Survey, inspection and rescue crews need a drone that one person can carry over rough ground, set up in minutes and fly in rain and gusts. We want a coaxial-rotor drone with a cylindrical body, standing on legs, with a stabilised camera underneath.

Crews wear gloves. They must change batteries, camera and legs, and pack the blades away, without tools. For short flights they must be able to leave half of the battery capacity behind. Other payloads will hang where the camera hangs. The camera mount also serves our smaller aircraft, whose four legs plug into 10 mm sockets, 22 mm deep.

This is a premium product; reliability comes before price. We are a small aircraft workshop with good turning and milling. A mould pays only for parts needed by the hundred, and we have no labour for laying up composites by hand.

| Quantity | Target or limit |
|---|---|
| Yearly volume | 150 |
| Payload under the body | 3.9 kg |
| Take-off mass | 13.6 kg at most |
| Mass ready to fly, with camera | 10.5 kg |
| Hover at 13.6 kg | 45 min, on 1,750 W |
| Supply, to suit our chargers | 44.4 V nominal |
| Sealing | IP54 |
| Height, standing | 1,200 mm at most |
| Body width over its handles, without legs and rotors | 180 mm at most |
| Rotor sweep | 1,050 mm at most |
| Stands without toppling | on a 15° slope |
| Touchdown | 1 m/s, two feet first |
| Camera view | ±130° around; horizon to straight down |
| Camera above the ground | 75 mm at least, in every attitude |

The designer's answer:

**Power fixes the rotors and the cells**

Full weight is 13.6 × 9.81 = 133 N. Two rotors on one axis share one disc. At 914 mm across, the disc is 0.656 m², the induced speed is √(133/(2 × 1.225 × 0.656)) = 9.1 m/s, and the ideal power is 1,215 W. The 1,750 W allowed then asks for 69% overall efficiency, which is demanding. At 700 mm the ideal power is 1,590 W and I would need 91%, which is out of reach. At the 1,050 mm limit it drops to 1,060 W, but blade pull at the same speed rises by about a third, and a folded lower blade would hang 82 mm below the payload coupling instead of 14. I take 914 mm.

Forty-five minutes at 1,750 W is 1,313 Wh. A 21700 cell holds 3.7 × 5 = 18.5 Wh, so I need 71 cells and use 72, in two packs of twelve in series and three in parallel. Eighteen cells ring an empty middle place, which becomes the cable way; two such tiers make a pack. The cells reach a radius of 57 mm, and posts, wall and coupling bring the body to 147 mm.

**One pack above the rotors, one below**

Both packs could hang under the rotors. That is simpler, but puts the mass far below the thrust. With one on each side, the cells' common centre lies 39 mm below the middle of the rotors, and either pack flies alone. The price is a fixed mast through both hubs, which carries the upper pack and the cables that join the core's two ends.

The mast is 25 mm outside and 20.6 inside, in 42CrMo4. Aluminium of the same section would be a third as stiff, and this tube is a spring between two heavy packs. The rotors turn round it on pairs of 6805 bearings. Concentric turning shafts would leave nothing fixed to hold the upper pack.

A gearbox round the mast would add wear and noise, so each rotor has a direct-drive outrunner, rated at 3.5 N m and 5 N m peak. I expect about 2,570 and 2,320 rpm in a hover. At 88% motor efficiency, 1,540 W over the summed 512 rad/s asks 3.0 N m of each. The motors stand back to back, with their controllers in a finned aluminium drum between them, in the downwash.

**Steering one rotor only**

Unequal rotor torques give yaw. For pitch and roll, two swashplates would double the linkage and crowd the space between the rotors. I steer the lower rotor only; the upper yoke is seated on its hub at fixed pitch.

A one-piece 7075 yoke passes round each hub and takes the blades' opposed pull, so the lower yoke's four small feathering bearings are spared it. Servos with 8 mm horns move ±30°, or 4 mm, at 38 mm radius: 6° of swashplate tilt and, through the yoke's 34 mm lever, 6.8° of blade pitch. I allow 1 N m for feathering, which is 29 N in the link and 0.24 N m at a servo rated at 0.5. The blade hinges lie 80 mm off the axis, so flapping blades turn the body directly.

**Blades that fold without a latch**

An upper blade weighs about 93 g with its centre near 0.25 m. At 3,200 rpm (335 rad/s) it pulls 2.6 kN; I design for a quarter more, 3.25 kN. The fold bolt has a 6 mm shoulder of class 12.9. Half the load on a 6.55 mm arm is 10.6 N m, or 507 MPa against a yield near 1,100.

A latch is one more thing to forget. Instead, disc springs squeeze each hinge with 650 N, of which 550 reach its rubbing faces: 2 × 0.1 × 550 N × 5.45 mm = 0.6 N m of friction, against 0.16 N m of blade weight. The blade is simply pushed down.

Hand-laid carbon is ruled out by labour, and we need 300 blades of each hand a year, so they are moulded in PPS with 40% glass. Across the bolt hole the pull gives 37 MPa on average, but about three times that at the hole's edge. That the root lasts isn't shown: before first flight, blades must be pulled and cycled to failure, and the root thickened if they fall short. PPS is brittle, so a blade that has struck anything is replaced.

**Couplings a glove can work**

Screws need tools, and over-centre clamps mean several levers at each joint. Every module therefore twists through 60° on three lugs, one wider so that it fits one way only, and a sprung pin drops in behind. Spring contacts slide onto gold tracks. One pack alone feeds 1,750/44.4 = 39 A, under its 60 A fuse. The cap fits straight onto the core when the upper pack stays behind.

The main pair is 12 AWG from contact to contact. In the mast it ends in plugs, and each controller has its own connector, so the core opens without unsoldering.

**Making the rest**

Most couplings, the decks and the motor bells are turned and milled in 6061, the rotor heads and leg spigots in 7075. Battery ends and cell holders, at 300 of each end and 1,200 holders a year, earn moulds in PC-ABS; they need draft, and the ends are turned afterwards where they must fit. The battery wall is extruded polycarbonate, bonded at both ends so that it carries load. Cap, collar, covers and camera arms have awkward insides at 150 a year, so they are powder-printed in PA12.

**Legs and camera**

Four 30 × 28 carbon tubes put the feet 849 mm apart. They slide over aluminium spigots and are held by thumb screws. The compass sits 200 mm down one leg, away from battery current.

The camera hangs on four rubber dampers and three hollow-shaft motors. Slip rings would have to pass video, so the leads twist in the shafts instead, and lugs stop each axis 5° past its working range. The printed mount carries the four leg sockets for the smaller aircraft, 10 mm wide and 22 deep as asked.

**Assembly and service**

The core is built outward from the mast: stators and controllers, drum, rotors, then the end plates and their nuts. The shoulder's two halves come off sideways to reach servos and autopilot. Each pack is wired and tried in the open before its tube slides on. Blades go on last, then hinge springs are set and the rotors tracked.

**Check against the brief**

- Volume, 150: the process choices suit it; not costed.
- Ready-to-fly mass: missed. My sum is about 12.1 kg against 10.5, to be weighed; cells alone are 72 × 68 g = 4.9 kg. Two cells in parallel, not three, would save the 1.6 kg too much here and below, though not what a thicker mast and stiffer end plates will add, and leave 30 min of hover: which does the buyer prefer?
- Payload within 13.6 kg: missed. Replacing the 0.8 kg of camera and mount by 3.9 kg gives 15.2 kg. At 13.6 kg, two packs leave about 2.3 kg.
- Hover: to be tested. 1,332 Wh/1,750 W is 45.7 min with no reserve, and only if the 69% is reached; if not, the rotors must grow towards 1,050 mm.
- Supply: met, 44.4 V.
- IP54: to be tested. The swashplate's mouth is open; a bulkhead and gaskets shut off the autopilot and power board. But the gimbal's controller lies in a mount open below, and needs a sealed case, and the contact board above it a sealed back; the joint of collar and payload ring needs an O-ring.
- Height: met, 1,089 mm. Body: missed. It is 155 mm over the catch knobs, but the leg spigots stay on when the legs come off, and reach 271 mm across. The thumb screws must free the spigots too, the compass's plug must move from its spigot into the collar, and the collar's sockets, themselves 188 mm across, must end shorter. Sweep: met, 916 mm.
- Slope: met. Even with the mass centre as high as 730 mm, it tips at atan(424/730) = 30°.
- Touchdown: to be tested. I estimate 205 N at a foot against 260 N that a leg socket bears, which is narrow. A socket that breaks tips turning rotors over, so the sockets, although shorter, must bear twice the estimate, 410 N, milled in aluminium if print can't; the spigots are of 7075, as 6061 would bend just short of that.
- View: met as a pointing range, ±150° around and 90° down, but the legs cross the picture near the horizon on four bearings; there the autopilot turns the aircraft. Ground clearance: met, 92 mm at worst.
- Work without tools: met for batteries, camera, legs and folding, once the rotors are turned clear of the legs, the catch knobs and each other; in gloves, to be tested, since the catch knobs are only 8 mm across and the compass's plug 5.5; what a glove can't grip must be made larger. Half capacity: met, with 23 min of hover at full mass if the 69% is reached. One pack's 60 A fuse won't carry both motors' 90 A peak, so with one pack on the bus the controllers hold each motor's draw from it to 28 A, where a hover at full mass takes about 20.
- Carrying: open. The model has no handle or strap; one must be added within the 180 mm. Set-up in minutes: to be timed.
- Gusts: not shown. At 3 V a cell, one pack's hover takes 24 of those 28 A. The thrust and tilt left over must be worked out, and fuse and limit raised if they are too small.

Two more risks remain before first flight. I estimate the airframe's first bending mode at 32 to 47 Hz, and hover turns the rotors at 39 to 43 Hz, so a tap test must settle it. That is too near anyway, and the pocketed end plates bend as well as the mast, so stiffer plates and a thicker mast on larger bearings, still to be worked out, must lift it well past the rotors' 3,200 rpm, or 53 Hz, and clear of the blades' two beats a turn, as a second tap test must show. The blades need a spin test for flutter. Also, an upper blade left drooping by about 20° reaches the lower rotor's plane, so the crew must spread the blades before starting. In case they forget, the controllers first try each rotor through one slow, weak turn while the other is held, and bar the start if a blade strikes. Without a sensor a controller can't follow so slow a turn, so each motor has Hall sensors.

The model that follows doesn't yet have the stiffer mast and end plates, nor the shorter and stronger leg sockets, the spigots that come off, the compass's plug in the collar, the handle and the seals of gimbal controller, its contact board and collar; these and the buyer's answer on mass hold up its release.

design.py (build123d, millimetres) builds the pieces and their assembly, and ends with product, the parts list, where each made piece names the folder of its shop programs. Its other words: bodies: what moves as one, the first standing still; joins: how the copies of a body hold; joints: a tree, each at 0 in the pose drawn; stops: copies that meet at the end of a range; loops: pins that close a linkage; cables: drawn only; order: each copy with the way it comes from, and how far; show: about six seconds of the product at work; yearly: how many are made in a year; spec: the ratings, loads, sizes and flows of such a product; drives: what moves each axis; tools: tool points with their payload; balances: it walks, flies, swims or balances. Part 1 of 5:

FILE: design.py
"""Coaxial-rotor drone with a cylindrical body: core, two batteries, cap, leg collar and gimbal camera."""
import math

from build123d import *


# The stack of modules
BODY_R = 73.5
BATTERY_H = 216
Z_ADAPTER = 329  # each Z_ is a plane where two modules meet, but for the drum's middle
Z_COLLAR = 398
Z_BASE = Z_COLLAR + BATTERY_H
Z_DRUM = 754
Z_DECK = 838
Z_CAP = Z_DECK + BATTERY_H
ROTOR_OFFSET, UPPER_SINK = 62, 4  # of each hub from the drum's middle; the upper yoke, which needs no room to feather, sits lower on its hub
CORE_TURN = 193  # where the mast's keys point; the module contacts are turned with it
UPPER_TURN, LOWER_TURN, NEAR_LAG, UPPER_DROOP = -47, -14, -14, 1.5

DRAFT = 0.6  # degrees, on the battery's moulded ends

# Bayonets between the modules
MODULE_R, PAYLOAD_R = 60, 42  # bore of the socket
FLANGE, LUG_GAP, LUG_TOP, LUG_OUT, NECK_WALL = 2.5, 2.6, 5.1, 4.5, 3
LUG_HALF, NOTCH_HALF, TWIST, BAYONET_TURN = 17, 21, 60, 28
KEY_LUG, KEY_RAMP, KEY_NOTCH = 23, 33, 36  # one lug runs on to these angles, so a module goes on one way only; its ramp lifts the catch
LUG_ROOM, LUG_ROOM_OUT = 6, 7.5
STOP_OUT, STOP_D, STOP_L, STOP_PRESS = 3, 3, 5, 0.03
CATCH_Z, CATCH_D, CATCH_PLAY, CATCH_STROKE = 4.3, 3, 0.3, 3.5  # a sprung pin drops behind that lug, and is pulled out by its knob
CATCH_THREAD, CATCH_PITCH, CATCH_L, PAYLOAD_CATCH_L, CATCH_PIN_L, CATCH_HEAD, CATCH_KNOB = 5, 0.5, 6, 12, 6, (7, 2.5), (8, 5.5)
MARK_D, MARK_DEEP = 3, 1.5  # a nick in the rim, which faces the catch as a module is put on
PLASTIC_PLAY = 0.15  # more play on a printed or moulded side
SEAL_OUT, SEAL_W, SEAL_DEEP, SPONGE, CORD = 8.25, 2.6, 1.2, 2, 1.5  # sponge cord, which a hand can squeeze; CORD is that of the solid O-rings

# Module contacts: the spring pins of one board run on the gold tracks of another, which leaves them free sideways
CONTACT_R, CONTACT_SCREW_R, CONTACT_WAY, CONTACT_SEAT_R, TRACK_SEAT, FUSED_HOLE = 34.5, 23, 30, 27, -1, 1.8
MAIN_PAD, BRANCH_PAD, FUSED_PAD, BUS_PAD = (0, 6), (5.2, 3.2), (-11, 2.2), (-4.5, 0)  # those of minus; plus lies mirrored in y

# Mast and motors, z from the drum's middle
MAST_R, MAST_BORE_R, MAST_FIT, BOND = 12.5, 10.32, 0.01, 0.03  # BOND: the play of a seat that takes retaining compound
MAST_COLLAR_R, MAST_COLLAR_Z, WIRE_EXIT_D = 14.25, 10, 12
NUT_THREAD, NUT_PITCH, NUT_FLATS, NUT_H, NUT_ROOM, RELIEF_W, RELIEF_R = 24, 1, 27, 4.5, 19, 1.5, 11.3  # NUT_ROOM takes a socket
KEY_W, KEY_L, KEY_SUNK, KEYWAY_R = 3, 6, 1.5, 14.2
SLEEVE_R, BEARING_R, BEARING_W, RACE_R = 14.25, 18.5, 7, 17  # bearing 6805
BEARING_Z, SPACER_L = 23, 8
STATOR_R, STATOR_BORE_R, STATOR_Z, STACK_H, MAGNET_H = 48.5, 32, 26.5, 10, 12
PLATE_WEB, PLATE_LIP_Z, PLATE_LIP_R, PLATE_RIM, SEAT_R, SEAT_BORE_R, PLATE_HUB_R = 1.6, 23.5, 57.5, 1.6, 35, 29.8, 17
PHASE_R, PHASE_TURNS, PHASE_D, DRAIN_TURNS, DRAIN_D, WELL_SLOT = 46, (240, 0, 120), 4.5, (-20, 20), 2, 5  # two slots let water out of the bearing's well
SENSOR_R, SENSOR_D, SENSOR_HOLE = 43, 3, 1.8  # the way of the Hall sensors' lead; only its insulated cores, without their jacket, pass the hole in the board
ESC_R, ESC_BORE_R, ESC_SCREW_R, PAD_T, BOARD_T, WIRE_HOLE = 55, 19, 32.4, 1, 1.6, 3
ESC_BOSS_D, ESC_BOSS_H = 5, 0.8  # the board stands on bosses, and squeezes its pad by a fifth
ESC_BUS_TURNS, ESC_JOINT_D, ESC_JOINT_DEEP, ESC_PLUG = (189, 171), 6, 1.2, (23.5, 207)  # supply pads on the screws' circle; plug by radius and angle
DRUM_BORE_R, DRUM_Z, DRUM_SCREW_Z, FINS, FIN_MODULE, FIN_FLANK = 62, 18, 14.5, 104, 1.25, 20  # the fins are hobbed
DRUM_STEP_R, DRUM_LIP = 61, 1  # the drum goes on from below, over both plugged controllers, until its lip meets a step
DRUM_CORD, DRUM_SEAL_Z, DRUM_SEAL_W, DRUM_SEAL_R = 1, 11.6, 1.4, 61.2  # the screws lie outside the two O-rings
BELL_R, BELL_WALL, BELL_HUB_Z, BELL_RIM_Z, BELL_TOP = 55, 1.5, 21.5, 25.5, 46.5
VENTS, VENT_R, SPOKE_W = 6, (31, 45), 7  # air passes the windings between these windows and the gap under the bell's rim
BELL_STEPS = [(20.5, 53.5, 37.5), (20.5, 52, 39.5), (27, 52, 42.5), (27, 47, 44.5)]  # inner and outer radius, floor

# The mast's loom ends in plugs: one in each end of the mast for its contact board, z from that board's back, and an XT60 for each speed controller
PLUG_R, PLUG_GAP, PLUG_L, PLUG_LIP, PLUG_PIN_Z, PLUG_PIN, PLUG_PIN_HOLE = 10.1, 0.5, 28, 1, 24.5, (2, 5), 1.98
BULLET_D, BULLET_L, BULLET_SOCKET = 3.5, 9.5, (4.7, 14)
HEADER, HEADER_SOCKET_H, BUS_SPUR, SPUR_SLOT = (4, 8, 2), 6, (-5.5, 2.6), (238, 2.6, 17)  # the spur to the power board leaves by a slot: its angle, width and top
XT60, XT60_NOSE, XT60_GRIP, XT60_PITCH, XT60_AT = (24, 15.5, 8.1), (7.5, 13.5, 6.1), 0.03, 7.2, (27.5, 2)  # as plugged, a tight push fit; y and z of its middle

# Rotor heads, x along the blade, z from the rotor's plane
HUB_R, HUB_BORE_R, HUB_TOP, HUB_FLANGE_R, HUB_FLANGE_T, TRUNNION_X, TRUNNION_Y = 18, 15, 8, 29, 3, 27, 9
HUB_SCREW_R, HUB_SCREW_TURNS = 23.5, (45, 90, 135, 225, 270, 315)
PITCH_BEARING, PITCH_SHOULDER_D = (6, 13, 5), 11.5  # bearing 686
AXLE_D, AXLE_END, AXLE_SCREW_X, AXLE_HEAD, AXLE_SLOT = 8, 44, 36, (8.5, 2.5), 1.6  # in the rotor heads, a _HEAD is the diameter and depth of a counterbore
YOKE_H, YOKE_Y, ARM_X, ARM_Y, FORK_Y, FORK_X, YOKE_PLAY, HEAD_ROUND = 14, 24, 28, 16, 6, 46, 2.5, 1.5
EAR_X, FLEX_Y = 60, 11  # behind the ears the fork is opened out, so that its legs give to the springs
STOP_X, FOLD_X, FOLD_PIN_D, FLAP_UP, FOLD_DOWN, LAG_X, LAG_RANGE = 65, 80, 6, 12, 90, 99, 20
BLADE_PIN_D, BOLT_THREAD = 5, 5  # the blade bolt's plain shank; it and the fold bolt's shoulder both end in this thread
YOKE_SEAT_PLAY, LEAD_IN = 0.06, 0.4  # the upper yoke's ring is seated on its hub, which fixes its pitch
STOP_Z, STOP_SLEEVE_D, STOP_SLEEVE_L, STOP_HEAD = -2, 4.5, 20, (6.2, 3)  # the sleeve is screwed to one ear and slides in the other, so that the fork is free to close
GRIP_END, GRIP_TAIL, GRIP_LOBE, GRIP_SLOT_X, GRIP_PLAY = 29, 18, 12.5, 6, 0.05
GRIP_TAPER_X, GRIP_NOSE_Y, GRIP_NOSE = 11, 8, (24.5, 5)  # its plan narrows from here to the blade's neck; its cheeks fall from this x to this z
FORK_PLAY, SLOT_PLAY, BLADE_WASHER_T = 0.2, 0.1, 0.5  # for putting grip and blade in; their bolts draw it out
FOLD_BUSH_D, FOLD_FLANGE_D, FOLD_FLANGE_T, FOLD_LAND, SHIM_T = 8, 14, 1, 2.5, 0.5  # greased bronze on hardened shims
SPRING_D, SPRING_BORE, SPRING_T, SPRING_H = 12, 6.2, 0.5, 0.59  # two nested pairs of disc springs press the ears in with 650 N, of which 550 reach the shims
FOLD_SHANK, FOLD_BOLT_L, FOLD_HEAD = 24, 30, (12.3, 4.5)  # the bolt's head and its springs lie sunk in one ear; its shoulder bears in both, and ends short of the nut
LOCK_NUT, NUT_POCKET = (8, 2.8, 1.2), (10, 8.1, 2.5)  # flats, hexagon and collar; it lies captive in the other ear, so that a key alone takes up wear
BOLT_HEAD_RIM, BOLT_HEAD_H, BLADE_SHANK, BLADE_BOLT_L, BLADE_HEAD, BLADE_NUT_SEAT = 2, 1.5, 10.5, 16, (9.3, 1.5), (12.5, 1)  # the blade bolt's head lies flush, and its nut on a spot face
ROOT_T, ROOT_Y, ROOT_IN, ROOT_OUT, NECK_Y, HEEL_ROUND, BLADE_BUSH_D, BLADE_BUSH_L = 5.5, 12, 9, 13, 9.5, 11.5, 8, 5
EDGE_LAND = 0.6  # the flat along a blade's edges, where its mould parts
CAMBER, FOIL_RUN = 0.035, 30  # the oval neck turns into the aerofoil over this length
LOWER_ROWS = [  # radius, leading edge, trailing edge, height, pitch, thickness
    (106, 8.4, -8.4, 0, 0, 5.1), (119, 10, -10, 0, 3, 5), (136, 18, -21, 1, 15, 4.8), (156, 27, -32, 1.5, 21, 4.6),
    (185, 29, -34, 1.5, 20.5, 4.5), (235, 27, -31, 0.5, 18, 4.3), (300, 23, -26, -1, 15, 3.9), (365, 18, -22, -2.5, 12, 3.2),
    (410, 14, -20, -3.5, 10, 2.7), (436, 10, -18, -3.5, 9, 2.2), (450, 4, -16, -1.5, 8, 1.8), (457, -4, -13, 1.5, 8, 1.4)]
UPPER_ROWS = [  # the upper blades work in still air: they are broader, at less pitch, with a raked tip
    (106, 8.4, -8.4, 0, 0, 5.1), (117, 18, -15, 0.3, 3, 4.9), (132, 29, -31, 1, 10, 4.6), (156, 34, -44, 1.5, 13.5, 4.3),
    (185, 34.5, -47, 2, 13, 4.1), (235, 33.5, -46, 3, 10.5, 3.8), (300, 30.5, -41.5, 4.5, 8, 3.3), (365, 26, -36.5, 5, 6.5, 2.7),
    (410, 20, -32.5, 7, 6.5, 2.3), (436, 7, -31, 9, 8, 2), (450, -5, -31, 12, 9.5, 1.7), (457, -16, -31, 13.5, 10, 1.4)]

# Cyclic pitch, z from the swashplate's centre
Z_SWASH, SWASH_BALL_D, SWASH_BALL_W, SWASH_RACE_R, SWASH_RACE_W = 667, 35.5, 20, 21, 12
SWASH_BEARING = (45, 58, 7)  # bearing 6809
SWASH_R, SWASH_FOOT_R, SWASH_ARM_R, SWASH_ARM_Z, SWASH_ARM_H, FOLLOWER_R = 24, 23, 38, -12, 8, 31
LINK_T, LINK_YOKE_Y, LINK_SWASH_Y, LINK_BUSH_D, LINK_RACE_D, LUG_W, LUG_H = 4, 34, 38, 5, 9, 8, 9
BALL_D, BALL_HALF, EYE_D, EYE_T = 7, 4, 10, 3
HORN, SERVO_RANGE, SERVO_BODY, SERVO_Y, SERVO_SHAFT, LINK_Y = 8, 30, (30, 32, 14), 13, 8, 3  # LINK_Y: the plane of a servo's link
SERVO_LUGS = [(27.5, 41), (60, 17), (62.5, 51)]  # radius and angle
STAY_R, STAY_TURN, STAY_POST_H = 40, 180, 15  # the stay keeps the swash ring from turning

# Top deck, base plate and shoulder, z from their joint planes
DECK_CONE_R, DECK_UNDER, DECK_BOSS_R, DECK_BOSS_Z, DECK_NUT_Z = 54, -8, 25, -13, -6.5
DECK_POCKET, DECK_RIBS, RIB = (CONTACT_SEAT_R, 55, -6.4), 12, 3
BASE_LIP, BASE_FLOOR, BASE_TOP, BASE_NUT_Z, BASE_POCKET = 11.2, 8.2, 14, 27, (27, 69.5)
BASE_HUB_R, BASE_NECK_R, BASE_WIRE_Z, BASE_WIRE_D, BASE_WIRE_TURNS = 23, 15.5, 21, 11.5, (225, 315)  # the ways pass the leads' plugs
BASE_RIBS = [(63, -2), (63, 77), (63, 177), (58, 256), (58, 284), *[(50, turn) for turn in (41, 103, 131, 153.4, 208, 232, 331)]]  # radius and angle of their ends
BASE_RIB_TOP = 13  # under the power board; the ribs stop short of the rim, so that water runs round them
BASE_DRAIN_TURNS = (3, 177, 204, 263, 329)  # on both sides of the bulkhead
SHELL, SHOULDER_H, SHOULDER_MOUTH_R, SHOULDER_SCREW_R = 2, 64, 47, 61
SHOULDER_TURNS, HATCH_TURNS, HATCH_Y, HATCH_GAP = (66, 88), (195, 315), -7.5, 0.2  # its screws pass the bayonet's notches; the hatch is at the back
BULKHEAD_R, SHELF_Z, SHELF_T, GASKET_T, GASKET_ROOM = 25, 38.7, 1.3, 1.5, 1  # bulkhead and shelf shut the avionics off from the open mouth
LEAD_NOTCH_X, LEAD_NOTCH = 49, (4, 3.5)  # the servos' leads lie in it, in silicone
POWER_R, POWER_BORE_R, POWER_EDGE, PILOT_Y, PILOT_SIZE, PILOT_H, PILOT_PITCH = 67, 28, -10, -46.5, 38, 22, 31
PILOT_SHEET_T = 0.5  # insulates the autopilot's case from the board
POWER_PLUGS = {"supply": (32.5, -37), "bus": (-27, -43), "autopilot": (23.5, -41), "servo 1": (48, -28.5), "servo 2": (38.5, -28.5)}
POWER_SCREWS = [(61, 214), (61, 238), (61, 296), (61, 343)]  # radius and angle

# Battery, z from its foot
BAND_H, BAND_WALL, BAND_SCREW_Z, TUBE_WALL, END_LIP = 16, 2.5, 8, 1.5, 7
BAND_SEAL_Z, O_RING_W, TUBE_PLAY, FOOT_FLOOR = 13.5, 2.2, 0.3, 10
END_WALL, END_MARGIN_R = 1.6, 65  # from this radius out, over the band screws' inserts, an end wall is as thick as SHELL
END_RIB_W, END_RIB_H, END_RIB_DRAFT, HEAD_RIB_TURN = 1.3, 7, 1, 6  # ribs hold the contact boards against their spring pins; the head's pass beside its inserts
CELL_D, CELL_L, CELL_PITCH, CELL_Z = 21.6, 70.2, 23, 21  # cell 21700 at its largest
POLE_D, INSULATOR = 11, (11.5, 20.5, 0.3)  # a ring round each plus pole keeps the strip off the can's rim
HOLDER_H, HOLDER_WALL, HOLDER_BOSS, TAB_D, TAB_H, STRIP_T, STRIP_R, BARRIER_T = 6, 1.5, 4, 7.2, 1.5, 0.3, 8, 0.25
ROD_R, ROD_D, ROD_BORE, ROD_THREAD, POST_D, POST_NECK, BARRIER_BORE_R = 57, 6.35, 3.3, 13, 12, 7, 16
ROD_HEAD, ROD_WASHER, INSERT_DEEP, END_STOCK = 3, (4.3, 9, 0.8), 5.6, 0.6
CUSHION_T, CUSHION_ROOM, STACK_PLAY = 3, 2.4, 0.6  # rubber washers take up the stack's tolerance
BMS_R, BMS_BORE_R, BMS_SCREW_R, BMS_Z = 50, 11, 44, 198
BMS_PADS = {"B+": (-28, 0), "P+": (19, 4), "B-": (-13, -13), "P-": (13, -13)}  # on the board
BMS_PLUGS = {"cells": (33, 18), "bus": (-10, 21), "thermistor": (41, 0)}

# Cap, z from its joint plane
CAP_H, CAP_RIM_R, CAP_RIM_Z, CAP_GAP = 15, 67, 22, 0.2
CAP_CROWN = 34
CAP_LIP, CAP_SPIGOT, CAP_SEAL_Z, CAP_SEAL_R = 8.3, 12.6, 10.2, 70.1
CAP_FLOOR, CAP_BOSS, CAP_SCREW_R, GNSS_X, RADIO_X, MODULE_PITCH = 7.2, 10, 51, 47, -43, 24
LENS_D, LENS_RIM, LIGHT_R, LIGHT_PITCH, CAP_LIGHT_Z, LIGHT_PLUG_Y = 18, 1.2, 16, 25, 24.5, -11

# Collar and legs; the collar's z from its joint plane
COLLAR_H, COLLAR_WALL, COLLAR_SCREW_Z = 53, 2.5, -47
COLLAR_SKIN, COLLAR_RIM = 1.5, 10  # the wall between the legs, and the height of its thicker rim
COLLAR_NECK_WALL, COLLAR_LUG_TOP, HEEL_SPAN, HEEL_R, HEEL_Z, HEEL_PLAY, TOE = 5, 5.6, 26, 42, -50, 0.15, 10
HEEL_EYE_D, HEEL_EYE = 11, (60, -37)  # a lightening hole across each block, at this radius and height
BRACE_W, BRACE_H, BRACE_R = 3, 9, 17.5  # ribs from the leg sockets to a ring in the middle
CONE_R, CONE_H, CONE_SPIGOT, CONE_WALL, CATCH_FACE_D = 55, 16, 9.5, 4.4, 8.5
CONE_LEDGE = (59.5, 8)  # radius and height of the step inside the cone that holds the catch's thread
CONE_POCKET_R, CATCH_BOSS_W = 54, 12  # beside the catch that step is milled away
CONE_SPOT_D, CONE_THREAD_L = 5.5, 7  # the catch's thread starts on a flat, sunk wholly under the cone
LAMP_Y, LAMP_Z, BUTTON_TURN, BUTTON_D, BUTTON_PANEL = 64, -23, 111, 12, 4
LEG_SLOPE, FOOT_REACH, FOOT_R, FOOT_L = 34, 600, 18, 38
LEG_R, LEG_BORE_R, LEG_L, STUB_R, STUB_END = 15, 14, 620, 17, 13
LEG_SCREW_S, KNOB_S, KNOB_D, KNOB_H, KNOB_STUD, KNOB_RELIEF = -2, 45, 14, 12, 7, 1.3  # _S: along the leg from the body's skin
SPIGOT_IN, SPIGOT_OUT, SPIGOT_R, SPIGOT_BORE_R, SHANK_R, SHANK_BORE_R, SHANK_PLAY = 16, 66, 13.9, 8.75, 10, 5, 0.25
NOSE_R, NOSE_IN, WAIST_R, WAIST = 6, 31, 11.2, (22, 40)  # the nose lengthens the spigot's lever in its socket
COMPASS, COMPASS_S, COMPASS_WALL = (7, 16, 22), 200, 1.2  # it lies in one leg, away from the field of the batteries' current
COMPASS_PLUG, COMPASS_WAY_D, COMPASS_WAY_TURN, BUNG_L = (5.5, 13), 6, 35, 8  # its plug passes the ways in spigot and collar

# Payload
ADAPTER_R, ADAPTER_H, ADAPTER_WALL, ADAPTER_CEILING, ADAPTER_TURN = 54, 73, 1.5, -3, 22  # it is built with its sockets on the diagonals
SOCKET_MOUTH, SOCKET_ROOT, SOCKET_D, SOCKET_BORE, SOCKET_DEEP = (-21, -54, -55), (4, -46, -30), 17, 10, 22
Z_TRAY, TRAY_T, TRAY_SCREW_R, TRAY_POST_H, DAMPER_R, DAMPER_H, DAMPER_HOLE, CONTROLLER_PITCH = 260, 1.9, 36, 55, 35, 14, 6, 50
MOTOR_R, MOTOR_H, MOTOR_SCREW_R, MOTOR_WAY = 20, 18, 10, 8
COVER_R, COVER_T = 18, 0.5
YAW_RANGE, ROLL_RANGE, PITCH_RANGE, OVERRUN = 150, 85, 90, 5  # a lug stops each axis just past the controller's range, so that its leads can't be wound up
YAW_STOP_R, YAW_STOP_TURN, YAW_LUG_H = 23.5, 135, 10.5  # the yaw arm's lug meets a screw in the damper plate, and passes under the controller's screws
RIM_NOTCH, RIM_LUG, RIM_LUG_HALF, ROLL_LUG_TURN, PITCH_LUG_TURN = 2.5, 2, 10, 100, 270  # the other two lugs run in a notch in the rim of the motor's barrel
Z_YAW_HUB, Z_CAMERA, BARREL_R, ROLL_BACK, ROLL_SEAT, ROLL_SEAM, ROLL_FRONT = 246, 169, 23, -96, -82, -69, -58
CAMERA_Y = 10.5  # off the roll axis, to balance the pitch motor
PITCH_X, PITCH_SEAT, PITCH_BACK, PITCH_R = 13, CAMERA_Y - 48.5, CAMERA_Y - 58, 22
YAW_FACE = [(0, 86), (-44, 86), (-88, 43), (-88, 15)]  # x, z from the camera's axis
YAW_ARM = [*YAW_FACE, (-73, 15), (-73, 41), (-36, 77), (0, 77)]
ROLL_FACE = [(0, -32.5), (-47.5, -27.5), (ROLL_FRONT, -21), (ROLL_FRONT, 5.5)]  # x, y
ROLL_ARM = [(-68, -15), (-68, -25.5), (-52, -37.5), (0, -47), *ROLL_FACE[:3], (ROLL_FRONT, -15)]
YAW_ARM_W, ROLL_ARM_H, YAW_BEND, ROLL_BEND = 26, 21, 8, 7
WAY_W, WAY_DEEP, LID_W, LID_T, LID_SCREW_Y = 8, 3, 17, 1, 6.2  # the leads lie in an open channel in one face of each arm, under a lid
ROLL_POCKET = [(-27, -31), (-12, -43.3), (-4, -44.3), (-4, -40), (-9, -40), (-9, -31)]  # from that channel to the room behind the pitch motor
CAMERA_L, CAMERA_W, CAMERA_EDGE, WINDOW_D = 128, 60, 6, 44
CASE_SCREWS, CASE_POST = [(x, z) for x in (-52, 0, 52) for z in (-24, 24)], (8.4, 9.5)
CASE_LIP, CASE_FLANGE, CASE_FLANGE_T = 2.5, 5.5, 3  # the cover's lip stops on the case when its gasket is squeezed by a third
PANE_T, PANE_SEAT, SEALING_WASHER = 2, 2.2, (2.7, 6, 0.5)
BLOCK, BLOCK_X, BLOCK_SCREWS, LENS_L = (84, 42, 36), 4.5, (-26, 26), 7
TRIM, TRIM_Y = (5.6, 19, 30), 10  # a weight in the tail balances the camera about the pitch axis

# Wires with silicone jackets
AWG12, AWG14, AWG16, AWG20, AWG26, AWG30, BUS_D, BRANCH_D, FLAT_D, BEND = 4.5, 3.5, 2.6, 1.6, 0.9, 0.6, 3, 2, 1.2, 3.1

# Worked out from the sizes above
PITCH = {2: 0.4, 2.5: 0.45, 3: 0.5, 4: 0.7, 5: 0.8, BUTTON_D: 0.75, NUT_THREAD: NUT_PITCH}
CLEAR = {2.5: 2.9, 3: 3.4, 4: 4.5, 5: 5.5}
PILOT = {2.2: 1.8, 2.9: 2.3}
SUNK_HEAD = 2.24  # ISO 10642
FLIP = Rot(180, 0, 0)
LOW = (Align.CENTER, Align.CENTER, Align.MIN)
HIGH = (Align.CENTER, Align.CENTER, Align.MAX)
CORE_BAYONET = BAYONET_TURN - CORE_TURN
DRUM_R, FIN_ROOT_R = (FINS / 2 + 1) * FIN_MODULE, (FINS / 2 - 1.25) * FIN_MODULE
TONGUE = FORK_Y - SHIM_T - FOLD_FLANGE_T - FORK_PLAY / 2
GRIP_SLOT = ROOT_T + 2 * BLADE_WASHER_T + SLOT_PLAY
SPRING_PAIR = SPRING_H + SPRING_T
ESC_Z = DRUM_Z - ESC_BOSS_H
TOP_SEAT, BOTTOM_SEAT = Z_DECK + DECK_NUT_Z - Z_DRUM, Z_BASE + BASE_NUT_Z - Z_DRUM
KEY_ZS = [MAST_COLLAR_Z + 3.5, -MAST_COLLAR_Z - 3.5, TOP_SEAT - 3.25, BOTTOM_SEAT + 3.25]
PLUG_PIN_ZS = [Z_DECK + TRACK_SEAT - PLUG_PIN_Z - Z_DRUM, Z_BASE + LUG_ROOM + PLUG_PIN_Z - Z_DRUM]
RACE_TOP = BEARING_Z + 2 * BEARING_W + SPACER_L
UPPER_SLEEVE_L = Z_DECK + DECK_BOSS_Z - Z_DRUM - RACE_TOP
LOWER_SLEEVE_L = Z_DRUM - RACE_TOP - Z_SWASH - SWASH_BALL_W / 2
HUB_FOOT = BELL_TOP - ROTOR_OFFSET
LINK_RISE = Z_DRUM - ROTOR_OFFSET - Z_SWASH
LINK_L = math.hypot(LINK_RISE, LINK_SWASH_Y - LINK_YOKE_Y)
SERVO_X, SERVO_Z = SWASH_ARM_R + HORN, BASE_TOP + SERVO_BODY[2] / 2
SERVO_LINK_L = Z_SWASH + SWASH_ARM_Z - Z_BASE - SERVO_Z
TIER_STEP = CELL_L + 2 * HOLDER_BOSS + BARRIER_T
STACK_TOP = CELL_Z + TIER_STEP + CELL_L + HOLDER_BOSS
POST_TIP = STACK_TOP + CUSHION_ROOM
ROD_L = BATTERY_H - FLANGE - ROD_HEAD - FOOT_FLOOR
Z_DAMPED = Z_TRAY + TRAY_T + DAMPER_H
LEG_RUN = (FOOT_REACH - BODY_R) / math.cos(math.radians(LEG_SLOPE))
Z_LEG = FOOT_R + LEG_RUN * math.sin(math.radians(LEG_SLOPE))


# ---------------------------------------------------------------- sketches, patterns and holes

def polar(r, turn):
    return r * math.cos(math.radians(turn)), r * math.sin(math.radians(turn))


def ring_of(r, turns, z=0):
    """Places on a circle, their z up."""
    return [Pos(*polar(r, turn), z) for turn in turns]


def radial(r, turns, z):
    """Places on a circle, their z outward."""
    return [Rot(0, 0, turn) * Pos(r, 0, z) * Rot(0, 90, 0) for turn in turns]


def every(count, first=0):
    return [first + k * 360 / count for k in range(count)]


def under(places):
    return [place * FLIP for place in places]


def chamfered(points):
    """Corners (r, z); a third number is the chamfer of that corner."""
    out = []
    for k, (r, z, *size) in enumerate(points):
        for near in (points[k - 1], points[(k + 1) % len(points)]) if size else ():
            far = math.hypot(near[0] - r, near[1] - z)
            out.append((r + (near[0] - r) * size[0] / far, z + (near[1] - z) * size[0] / far))
        if not size:
            out.append((r, z))
    return out


def half_section(points):
    with BuildSketch(Plane.XZ) as section:
        Polygon(*chamfered(points), align=None)
    return section.sketch


def ring_section(inner, outer, z0, z1, edge=0.3):
    return [(inner, z0, edge), (outer, z0, edge), (outer, z1, edge), (inner, z1, edge)]


def annulus(inner, outer, z=0):
    with BuildSketch(Plane.XY.offset(z)) as plan:
        Circle(outer)
        Circle(inner, mode=Mode.SUBTRACT)
    return plan.sketch


def corners_at(plan, r):
    return plan.vertices().filter_by(lambda v: abs(math.hypot(v.X, v.Y) - r) < 0.01)


def holes(places, d, depth, above=0):
    with Locations(*[place * Pos(0, 0, above) for place in places]):
        Cylinder(d / 2, depth + above, align=HIGH, mode=Mode.SUBTRACT)


def bosses(places, d, depth):
    with Locations(*places):
        Cylinder(d / 2, depth, align=HIGH)


def lean(depth):
    return depth * math.tan(math.radians(DRAFT))


def posts(places, d, depth):
    """Moulded bosses, d at their tips."""
    with Locations(*places):
        Cone(d / 2 + lean(depth), d / 2, depth, align=HIGH)


def cored(places, d, depth):
    """Moulded holes, d at their floors."""
    with Locations(*places):
        Cone(d / 2, d / 2 + lean(depth), depth, align=HIGH, mode=Mode.SUBTRACT)


def tapped(places, d, depth, above=0):
    """Blind thread, drilled two pitches deeper."""
    holes(places, d, depth, above)
    holes(places, d - PITCH[d], depth + 2 * PITCH[d])


def countersunk(places, d, depth):
    holes(places, CLEAR[d], depth)
    with Locations(*[place * Pos(0, 0, 0.1) for place in places]):
        Cone(d / 2, SUNK_HEAD * d / 2 + 0.1, (SUNK_HEAD - 1) * d / 2 + 0.1, align=HIGH, mode=Mode.SUBTRACT)


def track_screws(turn=CORE_TURN):
    return ring_of(CONTACT_SCREW_R, every(2, turn + 90), TRACK_SEAT)


def pin_screws(turn=CORE_TURN, z=LUG_ROOM):
    return under(ring_of(CONTACT_SCREW_R, every(2, turn), z))


# ---------------------------------------------------------------- bayonets

def neck_section(r, play=0, top=LUG_TOP, wall=NECK_WALL):
    """Neck and lug ring, from the joint face over the top to the neck's bore."""
    neck, gap = r - 0.1 - play, LUG_GAP + play
    return [(neck, 0), (neck, gap), (r + LUG_OUT, gap), (r + LUG_OUT, top), (r - wall, top, 0.4)]


def sectors(r, out, turn, half, key, ramp, root, tip):
    """A disc with three sectors that stand out of it; the first runs on to the angle key, and falls from there to the disc at the angle ramp."""
    top, foot = Vector(polar(r + out, turn + key)), Vector(polar(r, turn + ramp))
    with BuildSketch() as plan:
        with PolarLocations(0, 3, turn):
            Polygon((0, 0), polar(2 * r, -half), polar(2 * r, half), align=None)
        Polygon((0, 0), polar(2 * r, turn), top + (top - foot) / 4, foot + (foot - top) / 4, align=None)
        Circle(r + out, mode=Mode.INTERSECT)
        Circle(r)
        for radius, size in ((r, root), (r + out, tip)):
            fillet(corners_at(plan.edges().filter_by(GeomType.LINE), radius), size)
    return plan.sketch


def lug_plan(r, turn):
    return sectors(r - 0.5, LUG_OUT + 1, turn + TWIST, LUG_HALF, KEY_LUG, KEY_RAMP, 2.5, 0.4)


def notch_plan(r, turn):
    return sectors(r, LUG_OUT + 0.5, turn, NOTCH_HALF, KEY_NOTCH, KEY_NOTCH, 0.8, 2.5)


def stops_at(r, turn):
    """Ahead of the two plain lugs."""
    return ring_of(r + STOP_OUT, every(3, turn + TWIST + LUG_HALF + math.degrees(math.asin((STOP_D / 2 + 0.05) / (r + STOP_OUT))))[1:])


def catch_turn(r, turn):
    return turn + TWIST - LUG_HALF - math.degrees((CATCH_D / 2 + CATCH_PLAY) / r)


def catch_at(r, turn, length=CATCH_L):
    """The seat of the catch's head."""
    return radial(r + LUG_ROOM_OUT + length, [catch_turn(r, turn)], CATCH_Z)[0]


def mark_at(r, turn, rim):
    return Pos(*polar(rim + 0.5, catch_turn(r, turn) + TWIST))


def cut_lugs(r, turn, rim=BODY_R):
    """Leaves three lugs of the lug ring, and cuts the seal's groove and the mark."""
    with BuildSketch(Plane.XY.offset(LUG_GAP)) as gaps:
        Circle(r + LUG_OUT + 1)
        add(lug_plan(r, turn), mode=Mode.SUBTRACT)
    extrude(gaps.sketch, LUG_TOP, mode=Mode.SUBTRACT)
    extrude(annulus(r + SEAL_OUT - SEAL_W / 2, r + SEAL_OUT + SEAL_W / 2), -SEAL_DEEP, mode=Mode.SUBTRACT)
    holes([mark_at(r, turn, rim)], MARK_D, MARK_DEEP)


def cut_socket(r, turn, length=CATCH_L):
    """The lugs' ways through the socket's flange, the stop pins' holes and the catch's thread."""
    extrude(notch_plan(r, turn), FLANGE, mode=Mode.SUBTRACT)
    holes(under(stops_at(r, turn)), STOP_D - STOP_PRESS, FLANGE)
    holes([catch_at(r, turn, length)], CATCH_THREAD, length + 2 * CATCH_PITCH)
    holes([catch_at(r, turn, length)], CATCH_THREAD - CATCH_PITCH, length + 4 * CATCH_PITCH)


def contact_board(first):
    with BuildPart() as board:
        Cylinder(CONTACT_R, BOARD_T, align=LOW)
        holes(under(ring_of(CONTACT_SCREW_R, every(2, first))), 3.2, BOARD_T)
        for (x, y), d in ((MAIN_PAD, WIRE_HOLE), (BRANCH_PAD, WIRE_HOLE), (FUSED_PAD, FUSED_HOLE)):
            holes(under([Pos(x, y), Pos(x, -y)]), d, BOARD_T)
    return board.part


def make_track_board():
    return contact_board(90)


def make_pin_board():
    return contact_board(0)


# ---------------------------------------------------------------- mast and motors

def mast_end(seat, way):
    """From the collar to the thread's end."""
    shoulder, end = seat - way, seat + way * NUT_H
    return [(MAST_COLLAR_R, way * MAST_COLLAR_Z, 0.5), (MAST_R - MAST_FIT, way * MAST_COLLAR_Z), (MAST_R - MAST_FIT, shoulder, 0.25), (RELIEF_R, shoulder),
            (RELIEF_R, shoulder + way * RELIEF_W), (NUT_THREAD / 2, shoulder + way * RELIEF_W), (NUT_THREAD / 2, end, 0.7), (MAST_BORE_R, end)]


MAST = mast_end(TOP_SEAT, 1) + mast_end(BOTTOM_SEAT, -1)[::-1]
MAST_NUT = [(NUT_THREAD / 2, 0, 0.4), (NUT_FLATS / 2, 0), (NUT_FLATS / 2 + 2.2, 1.2), (NUT_FLATS / 2 + 2.2, NUT_H - 1.2), (NUT_FLATS / 2, NUT_H), (NUT_THREAD / 2, NUT_H, 0.4)]
INNER_SPACER = ring_section(MAST_R + 0.05, SLEEVE_R, 0, SPACER_L)
OUTER_SPACER = ring_section(RACE_R, BEARING_R - 0.05, 0, SPACER_L)
UPPER_SLEEVE = ring_section(MAST_R + 0.05, SLEEVE_R, 0, UPPER_SLEEVE_L)
LOWER_SLEEVE = ring_section(MAST_R + 0.05, SLEEVE_R, 0, LOWER_SLEEVE_L)
PLATE_FLOOR = DRUM_Z + PLATE_WEB
DRUM = [(DRUM_STEP_R + 0.2, -PLATE_FLOOR - DRUM_LIP, 0.3), (FIN_ROOT_R - 1.1, -PLATE_FLOOR - DRUM_LIP), (FIN_ROOT_R - 0.1, -PLATE_FLOOR), (FIN_ROOT_R - 0.1, -DRUM_Z),
        *ring_section(DRUM_BORE_R, DRUM_R, -DRUM_Z, DRUM_Z, 0.5)[1:], (DRUM_BORE_R, -PLATE_FLOOR), (DRUM_STEP_R + 0.2, -PLATE_FLOOR)]
PLATE_RIM_R, DRUM_SEAL = DRUM_BORE_R - 0.05, (DRUM_SEAL_Z - DRUM_SEAL_W / 2, DRUM_SEAL_Z + DRUM_SEAL_W / 2)
STATOR_PLATE = [(MAST_R, MAST_COLLAR_Z, 0.5), (PLATE_RIM_R, MAST_COLLAR_Z, 0.4), (PLATE_RIM_R, DRUM_SEAL[0]), (DRUM_SEAL_R, DRUM_SEAL[0]), (DRUM_SEAL_R, DRUM_SEAL[1]),
                (PLATE_RIM_R, DRUM_SEAL[1]), (PLATE_RIM_R, PLATE_FLOOR, 0.3), (DRUM_STEP_R, PLATE_FLOOR), (DRUM_STEP_R, PLATE_FLOOR + 1.4),
                (PLATE_LIP_R + 1, PLATE_LIP_Z), (SEAT_R, PLATE_LIP_Z), (SEAT_R, STATOR_Z), (STATOR_BORE_R - 0.03, STATOR_Z),
                (STATOR_BORE_R - 0.03, STATOR_Z + STACK_H, 0.5), (SEAT_BORE_R, STATOR_Z + STACK_H), (SEAT_BORE_R, BEARING_Z), (MAST_R, BEARING_Z, 0.3)]
BELL = [(RACE_R, BELL_HUB_Z), (BELL_STEPS[0][0], BELL_HUB_Z), (BELL_STEPS[0][0], BELL_RIM_Z), (BELL_R, BELL_RIM_Z, 0.3), (BELL_R, BELL_TOP - 3), (BELL_R - 9, BELL_TOP),
        (BEARING_R + BOND / 2, BELL_TOP, 0.5), (BEARING_R + BOND / 2, BEARING_Z), (RACE_R, BEARING_Z)]
DRUM_SCREWS = [place for z in (DRUM_SCREW_Z, -DRUM_SCREW_Z) for place in radial(DRUM_R, every(4), z)]
RIM_THREADS = radial(PLATE_RIM_R, every(4), DRUM_SCREW_Z)
ESC_SCREWS = ring_of(ESC_SCREW_R, every(4, 45))
ESC_JOINTS = ring_of(ESC_SCREW_R, ESC_BUS_TURNS)
PHASE_WAYS = ring_of(PHASE_R, PHASE_TURNS)
SENSOR_WAY, = ring_of(SENSOR_R, [180])
DRAINS = radial(DRUM_STEP_R, DRAIN_TURNS, PLATE_FLOOR + DRAIN_D / 2 + 0.2)
PLUG_PINS = [radial(MAST_R, [180], z)[0] for z in PLUG_PIN_ZS]
BULLETS = [Pos(x, side * y) for x, y in (MAIN_PAD, BRANCH_PAD) for side in (1, -1)]


def turned(section):
    with BuildPart() as piece:
        revolve(half_section(section), Axis.Z)
    return piece.part


def mast_keyways():
    """To DIN 6885."""
    with BuildSketch(Plane.YZ.offset(MAST_R - KEY_SUNK)) as plan:
        with Locations(*[(0, z) for z in KEY_ZS]):
            SlotOverall(KEY_L, KEY_W, rotation=90)
        with Locations((0, KEY_ZS[-1] - KEY_L)):  # the lowest key slides in from the end, behind the swashplate's ball
            Rectangle(KEY_W, 2 * KEY_L)
    return plan.sketch


def make_mast():
    """Of steel: it is the spring between the two batteries, and its stiffness sets the airframe's first bending mode."""
    with BuildPart() as mast:
        revolve(half_section(MAST), Axis.Z)
        extrude(mast_keyways(), KEY_W, mode=Mode.SUBTRACT)
        holes(radial(MAST_COLLAR_R, [0], 0), WIRE_EXIT_D, 2 * MAST_COLLAR_R)
        holes(PLUG_PINS, PLUG_PIN_HOLE, MAST_R / 2)
    return mast.part


def make_mast_plug():
    """Holds the loom's sockets, which go in from behind and are potted. The mast's nut, and the socket that turns it, pass over it."""
    end, (turn, width, top) = PLUG_GAP + PLUG_L, SPUR_SLOT
    with BuildPart() as plug:
        revolve(half_section([(0, PLUG_GAP), (PLUG_R, PLUG_GAP, 0.5), (PLUG_R, end, 0.5), (0, end)]), Axis.Z)
        holes([Pos(0, 0, end) * place for place in BULLETS], BULLET_SOCKET[0] + 0.1, PLUG_L - PLUG_LIP)
        holes(under(BULLETS), BULLET_D + 0.4, end)
        with Locations(BUS_PAD):
            Box(HEADER[0] + 0.3, HEADER[1] + 0.3, end, align=LOW, mode=Mode.SUBTRACT)
        with Locations(Pos(BUS_SPUR[0], -BUS_SPUR[1]) * Rot(0, 0, turn)):
            Box(PLUG_R, width, top, align=(Align.MIN, Align.CENTER, Align.MIN), mode=Mode.SUBTRACT)
        holes(radial(PLUG_R, [180], PLUG_PIN_Z), PLUG_PIN[0] + 0.1, PLUG_R / 2)
    return plug.part


def nut_plan():
    with BuildSketch() as plan:
        RegularPolygon(NUT_FLATS / 2, 6, major_radius=False)
    return plan.sketch


def make_mast_nut():
    with BuildPart() as nut:
        revolve(half_section(MAST_NUT), Axis.Z)
        extrude(nut_plan(), NUT_H, mode=Mode.INTERSECT)
    return nut.part


def make_inner_spacer():
    return turned(INNER_SPACER)


def make_outer_spacer():
    return turned(OUTER_SPACER)


def make_upper_sleeve():
    return turned(UPPER_SLEEVE)


def make_lower_sleeve():
    return turned(LOWER_SLEEVE)


def make_drum():
    """Its fins stand in the rotors' wash, and cool both stator plates."""
    flank = [(r, math.pi * FIN_MODULE / 4 + (r - FINS * FIN_MODULE / 2) * math.tan(math.radians(FIN_FLANK))) for r in (FIN_ROOT_R, DRUM_R + 0.2)]
    with BuildPart() as drum:
        revolve(half_section(DRUM), Axis.Z)
        with BuildSketch():
            with PolarLocations(0, FINS):
                Polygon(*[(r, -half) for r, half in flank], *flank[::-1], align=None)
        extrude(amount=DRUM_Z, both=True, mode=Mode.SUBTRACT)
        holes(DRUM_SCREWS, CLEAR[3], DRUM_R - DRUM_BORE_R + 1)
    return drum.part


def controller_bay():
    """The pocket under a stator plate, between its hub and its rim with four screw bosses."""
    with BuildSketch() as plan:
        Circle(PLATE_RIM_R - PLATE_RIM)
        with PolarLocations(PLATE_RIM_R, 4):
            RectangleRounded(13.2, 8, 0.8, mode=Mode.SUBTRACT)
        fillet([v for v in corners_at(plan, PLATE_RIM_R - PLATE_RIM) if abs(v.Y) > 0.01], 3.3)
        Circle(PLATE_HUB_R, mode=Mode.SUBTRACT)
    return plan.sketch


def plate_keyway():
    with BuildSketch() as plan:
        with Locations((MAST_R, 0)):
            RectangleRounded(5.2, KEY_W, 1.25)
    return plan.sketch


def well_slots():
    with BuildSketch() as plan:
        with PolarLocations((SEAT_BORE_R + SEAT_R) / 2, 2, 90):
            Rectangle(SEAT_R - SEAT_BORE_R + 2 * WELL_SLOT, WELL_SLOT)
    return plan.sketch

def make_stator_plate():
    """Carries a stator on one side, and is the heat sink of its controller on the other."""
    with BuildPart() as plate:
        revolve(half_section(STATOR_PLATE), Axis.Z)
        for inner, outer in ((SLEEVE_R, SEAT_BORE_R), (SEAT_R, PLATE_LIP_R)):
            extrude(annulus(inner, outer, PLATE_FLOOR), STACK_H, mode=Mode.SUBTRACT)
        extrude(Pos(0, 0, PLATE_FLOOR) * well_slots(), STATOR_Z + STACK_H, mode=Mode.SUBTRACT)
        extrude(Pos(0, 0, MAST_COLLAR_Z) * controller_bay(), DRUM_Z - MAST_COLLAR_Z, mode=Mode.SUBTRACT)
        extrude(Pos(0, 0, MAST_COLLAR_Z) * plate_keyway(), KEY_L + 1, mode=Mode.SUBTRACT)
        tapped(RIM_THREADS, 3, 4.5)
        bosses([Pos(0, 0, DRUM_Z) * place for place in ESC_SCREWS], ESC_BOSS_D, ESC_BOSS_H)
        tapped(under([Pos(0, 0, ESC_Z) * place for place in ESC_SCREWS]), 2.5, 5.3)
        holes(under([Pos(0, 0, DRUM_Z) * place for place in PHASE_WAYS]), PHASE_D, PLATE_WEB)
        holes(under([Pos(0, 0, DRUM_Z) * SENSOR_WAY]), SENSOR_D, PLATE_WEB)
        holes(under([Pos(0, 0, DRUM_Z) * place for place in ESC_JOINTS]), ESC_JOINT_D, ESC_JOINT_DEEP)
        holes(DRAINS, DRAIN_D, DRUM_STEP_R - PLATE_LIP_R + 1)
    return plate.part


def make_thermal_pad():
    """It also closes round the motor's leads, and so seals their ways."""
    with BuildPart() as pad:
        extrude(annulus(ESC_BORE_R + 1, ESC_R - 1), PAD_T)
        holes(under(ESC_SCREWS), ESC_BOSS_D + 0.5, PAD_T)
        holes(under(ESC_JOINTS), PHASE_D, PAD_T)
        holes(under(PHASE_WAYS), AWG14, PAD_T)
        holes(under([SENSOR_WAY]), BRANCH_D, PAD_T)
    return pad.part


def make_speed_controller():
    with BuildPart() as board:
        extrude(annulus(ESC_BORE_R, ESC_R), BOARD_T)
        holes(under(ESC_SCREWS), 2.7, BOARD_T)
        holes(under(PHASE_WAYS + ESC_JOINTS), WIRE_HOLE, BOARD_T)
        holes(under([SENSOR_WAY]), SENSOR_HOLE, BOARD_T)
    return board.part


def bell_vents():
    with BuildSketch() as plan:
        add(annulus(*VENT_R))
        with PolarLocations(0, VENTS // 2, 0, 180):
            Rectangle(2 * BELL_R, SPOKE_W, mode=Mode.SUBTRACT)
        fillet(plan.vertices(), 4)
    return plan.sketch


def make_bell():
    with BuildPart() as bell:
        revolve(half_section(BELL), Axis.Z)
        for inner, outer, floor in BELL_STEPS:
            extrude(annulus(inner, outer, floor), BELL_RIM_Z - floor, mode=Mode.SUBTRACT)
        extrude(Pos(0, 0, BELL_TOP) * bell_vents(), BELL_STEPS[-1][2] - BELL_TOP, mode=Mode.SUBTRACT)
        holes(ring_of(HUB_SCREW_R, HUB_SCREW_TURNS, BELL_TOP), 4, BELL_TOP - BELL_STEPS[1][2])
    return bell.part


# ---------------------------------------------------------------- rotor heads

HUB = [(RACE_R, RACE_TOP - ROTOR_OFFSET), (BEARING_R - 0.02, RACE_TOP - ROTOR_OFFSET, 0.3), (BEARING_R - 0.02, HUB_FOOT), (HUB_FLANGE_R, HUB_FOOT, 0.3),
       (HUB_FLANGE_R, HUB_TOP), (HUB_BORE_R, HUB_TOP, 0.4), (HUB_BORE_R, HUB_FOOT), (RACE_R, HUB_FOOT)]
HUB_SCREWS = ring_of(HUB_SCREW_R, HUB_SCREW_TURNS, HUB_FOOT + HUB_FLANGE_T)
AXLE_IN = TRUNNION_X - 2 * PITCH_BEARING[2]
AXLE = [(0, AXLE_IN), (PITCH_BEARING[0] / 2 - 0.01, AXLE_IN, 0.4), (PITCH_BEARING[0] / 2 - 0.01, TRUNNION_X), (AXLE_D / 2 - 0.01, TRUNNION_X),
        (AXLE_D / 2 - 0.01, AXLE_END, 0.4), (0, AXLE_END)]
LINK_BUSH = [(1.55, 0), (LINK_BUSH_D / 2 - 0.02, 0, 0.2), (LINK_BUSH_D / 2 - 0.02, LINK_T + 0.1), (4, LINK_T + 0.1), (4, LINK_T + 1.1), (1.55, LINK_T + 1.1)]
FROM_FRONT = Rot(90, 0, 0)
FROM_ROOT = Rot(0, -90, 0)
AXLE_SCREWS = [Pos(way * AXLE_SCREW_X, AXLE_HEAD[1] - ARM_Y, 0) * FROM_FRONT for way in (1, -1)]
STOP_SCREWS = [Pos(way * STOP_X, -ARM_Y, STOP_Z) * FROM_FRONT for way in (1, -1)]
FOLD_PINS = [Pos(way * FOLD_X, -ARM_Y, 0) * FROM_FRONT for way in (1, -1)]
BLADE_SEATS = [Pos(LAG_X - FOLD_X, 0, 0) * side * Pos(0, 0, YOKE_H / 2) for side in (Pos(), FLIP)]
YOKE_SEAT_R = HUB_R + YOKE_SEAT_PLAY / 2
TRUNNIONS, UPPER_TRUNNIONS = (radial(TRUNNION_X, (0, 180), z) for z in (0, -UPPER_SINK))
FOLD_LAND_R = FOLD_FLANGE_D / 2 - LEAD_IN - FOLD_LAND
FOLD_BUSH = [((FOLD_PIN_D + 0.03) / 2, 0.1 - TONGUE), (FOLD_BUSH_D / 2 + 0.015, 0.1 - TONGUE, 0.2), (FOLD_BUSH_D / 2 + 0.015, 0), (FOLD_FLANGE_D / 2, 0),
             (FOLD_FLANGE_D / 2, FOLD_FLANGE_T, LEAD_IN), (FOLD_LAND_R, FOLD_FLANGE_T), (FOLD_LAND_R - 0.5, FOLD_FLANGE_T - 0.2), ((FOLD_PIN_D + 0.03) / 2, FOLD_FLANGE_T - 0.2)]
YOKE_LUG_X = LINK_T / 2 + 0.05
YOKE_LUG_THREAD = Pos(YOKE_LUG_X, -LINK_YOKE_Y, 0) * FROM_ROOT
GRIP_CHEEKS = [Rot(0, 0, turn) * Pos(0, -TONGUE, 0) * FROM_FRONT for turn in (0, 180)]
GRIP_SHOULDER = YOKE_H / 2 + GRIP_PLAY
TAIL_Z = STOP_SLEEVE_D / 2 + STOP_Z * math.cos(math.radians(FLAP_UP)) + (FOLD_X - STOP_X) * math.sin(math.radians(FLAP_UP))


def hub_plan():
    with BuildSketch() as plan:
        Circle(HUB_R)
        RectangleRounded(2 * TRUNNION_X, 2 * TRUNNION_Y, 1.5)
        fillet(corners_at(plan, HUB_R), 3.3)
    return plan.sketch


def hub_body():
    revolve(half_section(HUB), Axis.Z)
    with BuildSketch(Plane.XY.offset(HUB_FOOT + HUB_FLANGE_T)) as around:
        Circle(HUB_FLANGE_R + 1)
        add(hub_plan(), mode=Mode.SUBTRACT)
    extrude(around.sketch, 2 * YOKE_H, mode=Mode.SUBTRACT)
    countersunk(HUB_SCREWS, 4, HUB_FLANGE_T)


def make_hub():
    """The lower rotor feathers in it: each pair of bearings lies between a shoulder in its seat and that of its axle."""
    with BuildPart() as hub:
        hub_body()
        holes(TRUNNIONS[:1], PITCH_SHOULDER_D, 2 * TRUNNION_X)
        holes(TRUNNIONS, PITCH_BEARING[1] + BOND, 2 * PITCH_BEARING[2])
        with Locations(*TRUNNIONS):
            Cone((PITCH_BEARING[1] + BOND) / 2, (PITCH_BEARING[1] + BOND) / 2 + 0.3, 0.3, align=HIGH, mode=Mode.SUBTRACT)
    return hub.part


def make_upper_hub():
    """Its round boss and two axles hold the yoke square."""
    with BuildPart() as hub:
        hub_body()
        holes(UPPER_TRUNNIONS[:1], PITCH_BEARING[0], 2 * TRUNNION_X)
    return hub.part


def yoke_outline():
    """The ring round the hub and its two arms."""
    half = [(FOLD_X + YOKE_H / 2, -ARM_Y), (FOLD_X + YOKE_H / 2, ARM_Y), (ARM_X, ARM_Y), (6, YOKE_Y), (-6, YOKE_Y), (-ARM_X, ARM_Y)]
    with BuildSketch() as plan:
        Polygon(*half, *[(-x, -y) for x, y in half], align=None)
        fillet([v for v in plan.vertices() if abs(v.X) < FORK_X], 16)
    return plan.sketch


def yoke_plan(steered):
    """With its forks and its window; the steered yoke has a lug for the link and a counterweight."""
    fork = [(FORK_X, FLEX_Y), (EAR_X, FLEX_Y), (EAR_X, FORK_Y), (2 * FOLD_X, FORK_Y)]
    with BuildSketch() as plan:
        add(yoke_outline())
        if steered:
            with Locations((YOKE_LUG_X + LUG_W / 2, -LINK_YOKE_Y / 2 - 2)):
                RectangleRounded(LUG_W, LINK_YOKE_Y + 4, 1)
            with Locations((0, LINK_YOKE_Y / 2 + 2)):
                RectangleRounded(22, LINK_YOKE_Y + 4, 3)
            roots = [(YOKE_LUG_X, -1), (YOKE_LUG_X + LUG_W, -1), (11, 1), (-11, 1)]
            fillet([v for v in plan.vertices() for x, side in roots if abs(v.X - x) < 0.01 and 20 < side * v.Y < YOKE_Y + 0.1], 3.3)
        with PolarLocations(0, 2):
            Polygon(*fork[::-1], *[(x, -y) for x, y in fork], align=None, mode=Mode.SUBTRACT)
        fillet([v for v in plan.vertices() if abs(abs(v.Y) - FLEX_Y) < 0.01], 3.3)
        fillet([v for v in plan.vertices() if abs(abs(v.X) - EAR_X) + abs(abs(v.Y) - FORK_Y) < 0.01], HEAD_ROUND)
        add(yoke_window(HUB_R + YOKE_PLAY if steered else YOKE_SEAT_R), mode=Mode.SUBTRACT)
    return plan.sketch


def yoke_window(r):
    with BuildSketch() as plan:
        Circle(r)
        RectangleRounded(2 * TRUNNION_X + 1, 2 * (TRUNNION_Y + r - HUB_R + (0.5 if r > YOKE_SEAT_R else 1.2)), 3.3)
        fillet(corners_at(plan, r), 5)
    return plan.sketch


def nut_pockets():
    with BuildSketch(Plane.XZ.offset(-ARM_Y)) as pockets:
        with GridLocations(2 * FOLD_X, 0, 2, 1):
            RectangleRounded(*NUT_POCKET)
    return pockets.sketch


def yoke(steered):
    """Carries the opposed pull of both blades round the mast. Its edges are rounded, and every head and nut lies sunk in it."""
    with BuildPart() as piece:
        extrude(yoke_outline(), YOKE_H / 2, both=True)
        with BuildSketch(Plane.XZ):
            SlotCenterToCenter(2 * FOLD_X, YOKE_H)
        extrude(amount=2 * YOKE_Y, both=True, mode=Mode.INTERSECT)
        fillet([edge for edge in piece.edges() if abs(edge.center().Y) > FORK_Y and abs((edge % 0).Z) < 0.99 or edge.geom_type == GeomType.CIRCLE], HEAD_ROUND)
        if steered:
            with BuildSketch() as lugs:
                add(yoke_plan(steered))
                Rectangle(2 * ARM_X, 4 * LINK_YOKE_Y, mode=Mode.INTERSECT)
            extrude(lugs.sketch, LUG_H / 2, both=True)
            holes([YOKE_LUG_THREAD], 3, LUG_W)
        else:
            with Locations((0, 0, -YOKE_H / 2)):
                Cone(YOKE_SEAT_R + LEAD_IN, YOKE_SEAT_R - LEAD_IN, 2 * LEAD_IN, align=LOW, mode=Mode.SUBTRACT)
        extrude(yoke_outline() - yoke_plan(steered), YOKE_H, both=True, mode=Mode.SUBTRACT)
        holes(radial(STOP_X, [0], 0), AXLE_D, 2 * STOP_X)
        holes(AXLE_SCREWS, AXLE_HEAD[0], 0, above=AXLE_HEAD[1])
        holes(AXLE_SCREWS, 4.1, ARM_Y - AXLE_HEAD[1])
        holes(AXLE_SCREWS, 4, 2 * ARM_Y)
        holes(STOP_SCREWS, *STOP_HEAD)
        holes(STOP_SCREWS, STOP_SLEEVE_D + 0.1, ARM_Y)
        holes(STOP_SCREWS, 3, 2 * ARM_Y)
        holes(FOLD_PINS, *FOLD_HEAD)
        holes(FOLD_PINS, FOLD_PIN_D + 0.03, 2 * ARM_Y)
        extrude(nut_pockets(), FOLD_HEAD[1], mode=Mode.SUBTRACT)
    return piece.part


def make_upper_yoke():
    return yoke(steered=False)


def make_lower_yoke():
    return yoke(steered=True)


def make_axle():
    """A screwdriver in its slot turns its cross hole to the screw."""
    with BuildPart() as axle:
        revolve(half_section(AXLE), Axis.Z)
        holes(radial(AXLE_D / 2, [90], AXLE_SCREW_X), 4.1, AXLE_D)
        with Locations((0, 0, AXLE_END)):
            Box(AXLE_SLOT, AXLE_D, AXLE_SLOT, align=HIGH, mode=Mode.SUBTRACT)
    return axle.part


def grip_plan():
    """x from the fold bolt: the tongue, and the clevis, flush with the ears, whose shoulder stops the fold against the yoke."""
    half = [(-GRIP_TAIL, TONGUE), (GRIP_SHOULDER, TONGUE), (GRIP_SHOULDER, ARM_Y), (GRIP_TAPER_X, ARM_Y), (GRIP_END, GRIP_NOSE_Y)]
    with BuildSketch() as plan:
        Polygon(*[(x, -y) for x, y in half], *half[::-1], align=None)
        fillet([v for v in plan.vertices() if v.X > GRIP_SHOULDER + 1], 8)
        with Locations(*[(GRIP_SHOULDER, side * (TONGUE + 1.7)) for side in (1, -1)]):
            Circle(1.7, mode=Mode.SUBTRACT)
    return plan.sketch


def grip_side():
    """The tail lies over the stop's sleeve, with room for coning and flapping; the slot takes the blade between two washers."""
    r, (nose_x, nose_z) = YOKE_H / 2, GRIP_NOSE
    with BuildSketch(Plane.XZ) as side:
        Polygon((-GRIP_TAIL, r), (-GRIP_TAIL, TAIL_Z), (-GRIP_LOBE, TAIL_Z), (-GRIP_LOBE, STOP_Z), (-2, -r), (nose_x, -r), (GRIP_END, -nose_z), (GRIP_END, nose_z), (nose_x, r), align=None)
        fillet(side.vertices().filter_by(lambda v: abs(v.X + GRIP_LOBE) < 0.01), 2.5)
        with Locations((GRIP_SLOT_X + GRIP_END, 0)):
            Rectangle(2 * GRIP_END, GRIP_SLOT, mode=Mode.SUBTRACT)
        mouth = [(GRIP_END - 1, GRIP_SLOT / 2), (GRIP_END, GRIP_SLOT / 2 + LEAD_IN)]
        Polygon(*[(x, -z) for x, z in mouth], *mouth[::-1], align=None, mode=Mode.SUBTRACT)
    return side.sketch


def make_grip():
    """The blade bolt's head lies flush in its upper cheek."""
    with BuildPart() as grip:
        extrude(grip_plan(), YOKE_H / 2, both=True)
        fillet([edge for edge in grip.edges() if (edge @ 0.5).X > GRIP_TAPER_X and abs((edge @ 0.5).Z) > 1], HEAD_ROUND)
        extrude(grip_side(), ARM_Y + 1, both=True, mode=Mode.INTERSECT)
        holes(GRIP_CHEEKS[:1], FOLD_BUSH_D, 2 * TONGUE)
        holes(BLADE_SEATS[:1], BLADE_PIN_D, YOKE_H)
        holes(BLADE_SEATS[:1], *BLADE_HEAD)
        holes(BLADE_SEATS[1:], *BLADE_NUT_SEAT)
    return grip.part


def make_fold_bush():
    """The land of its flange rubs on the shim; the hollow inside that holds grease."""
    return turned(FOLD_BUSH)


def foil_part(row):
    return min((row[0] - LOWER_ROWS[0][0]) / FOIL_RUN, 1)


def mean_line(row, hand, u):
    """The point of a blade section's mean line at u: 0 the leading edge, 1 the trailing edge."""
    r, lead, trail, z, pitch, _ = row
    y = lead + (trail - lead) * u
    arch = 4 * u * (1 - u) * CAMBER * (lead - trail) * foil_part(row)
    return Vector(r - LAG_X, hand * y, z + y * math.tan(math.radians(pitch)) + arch)
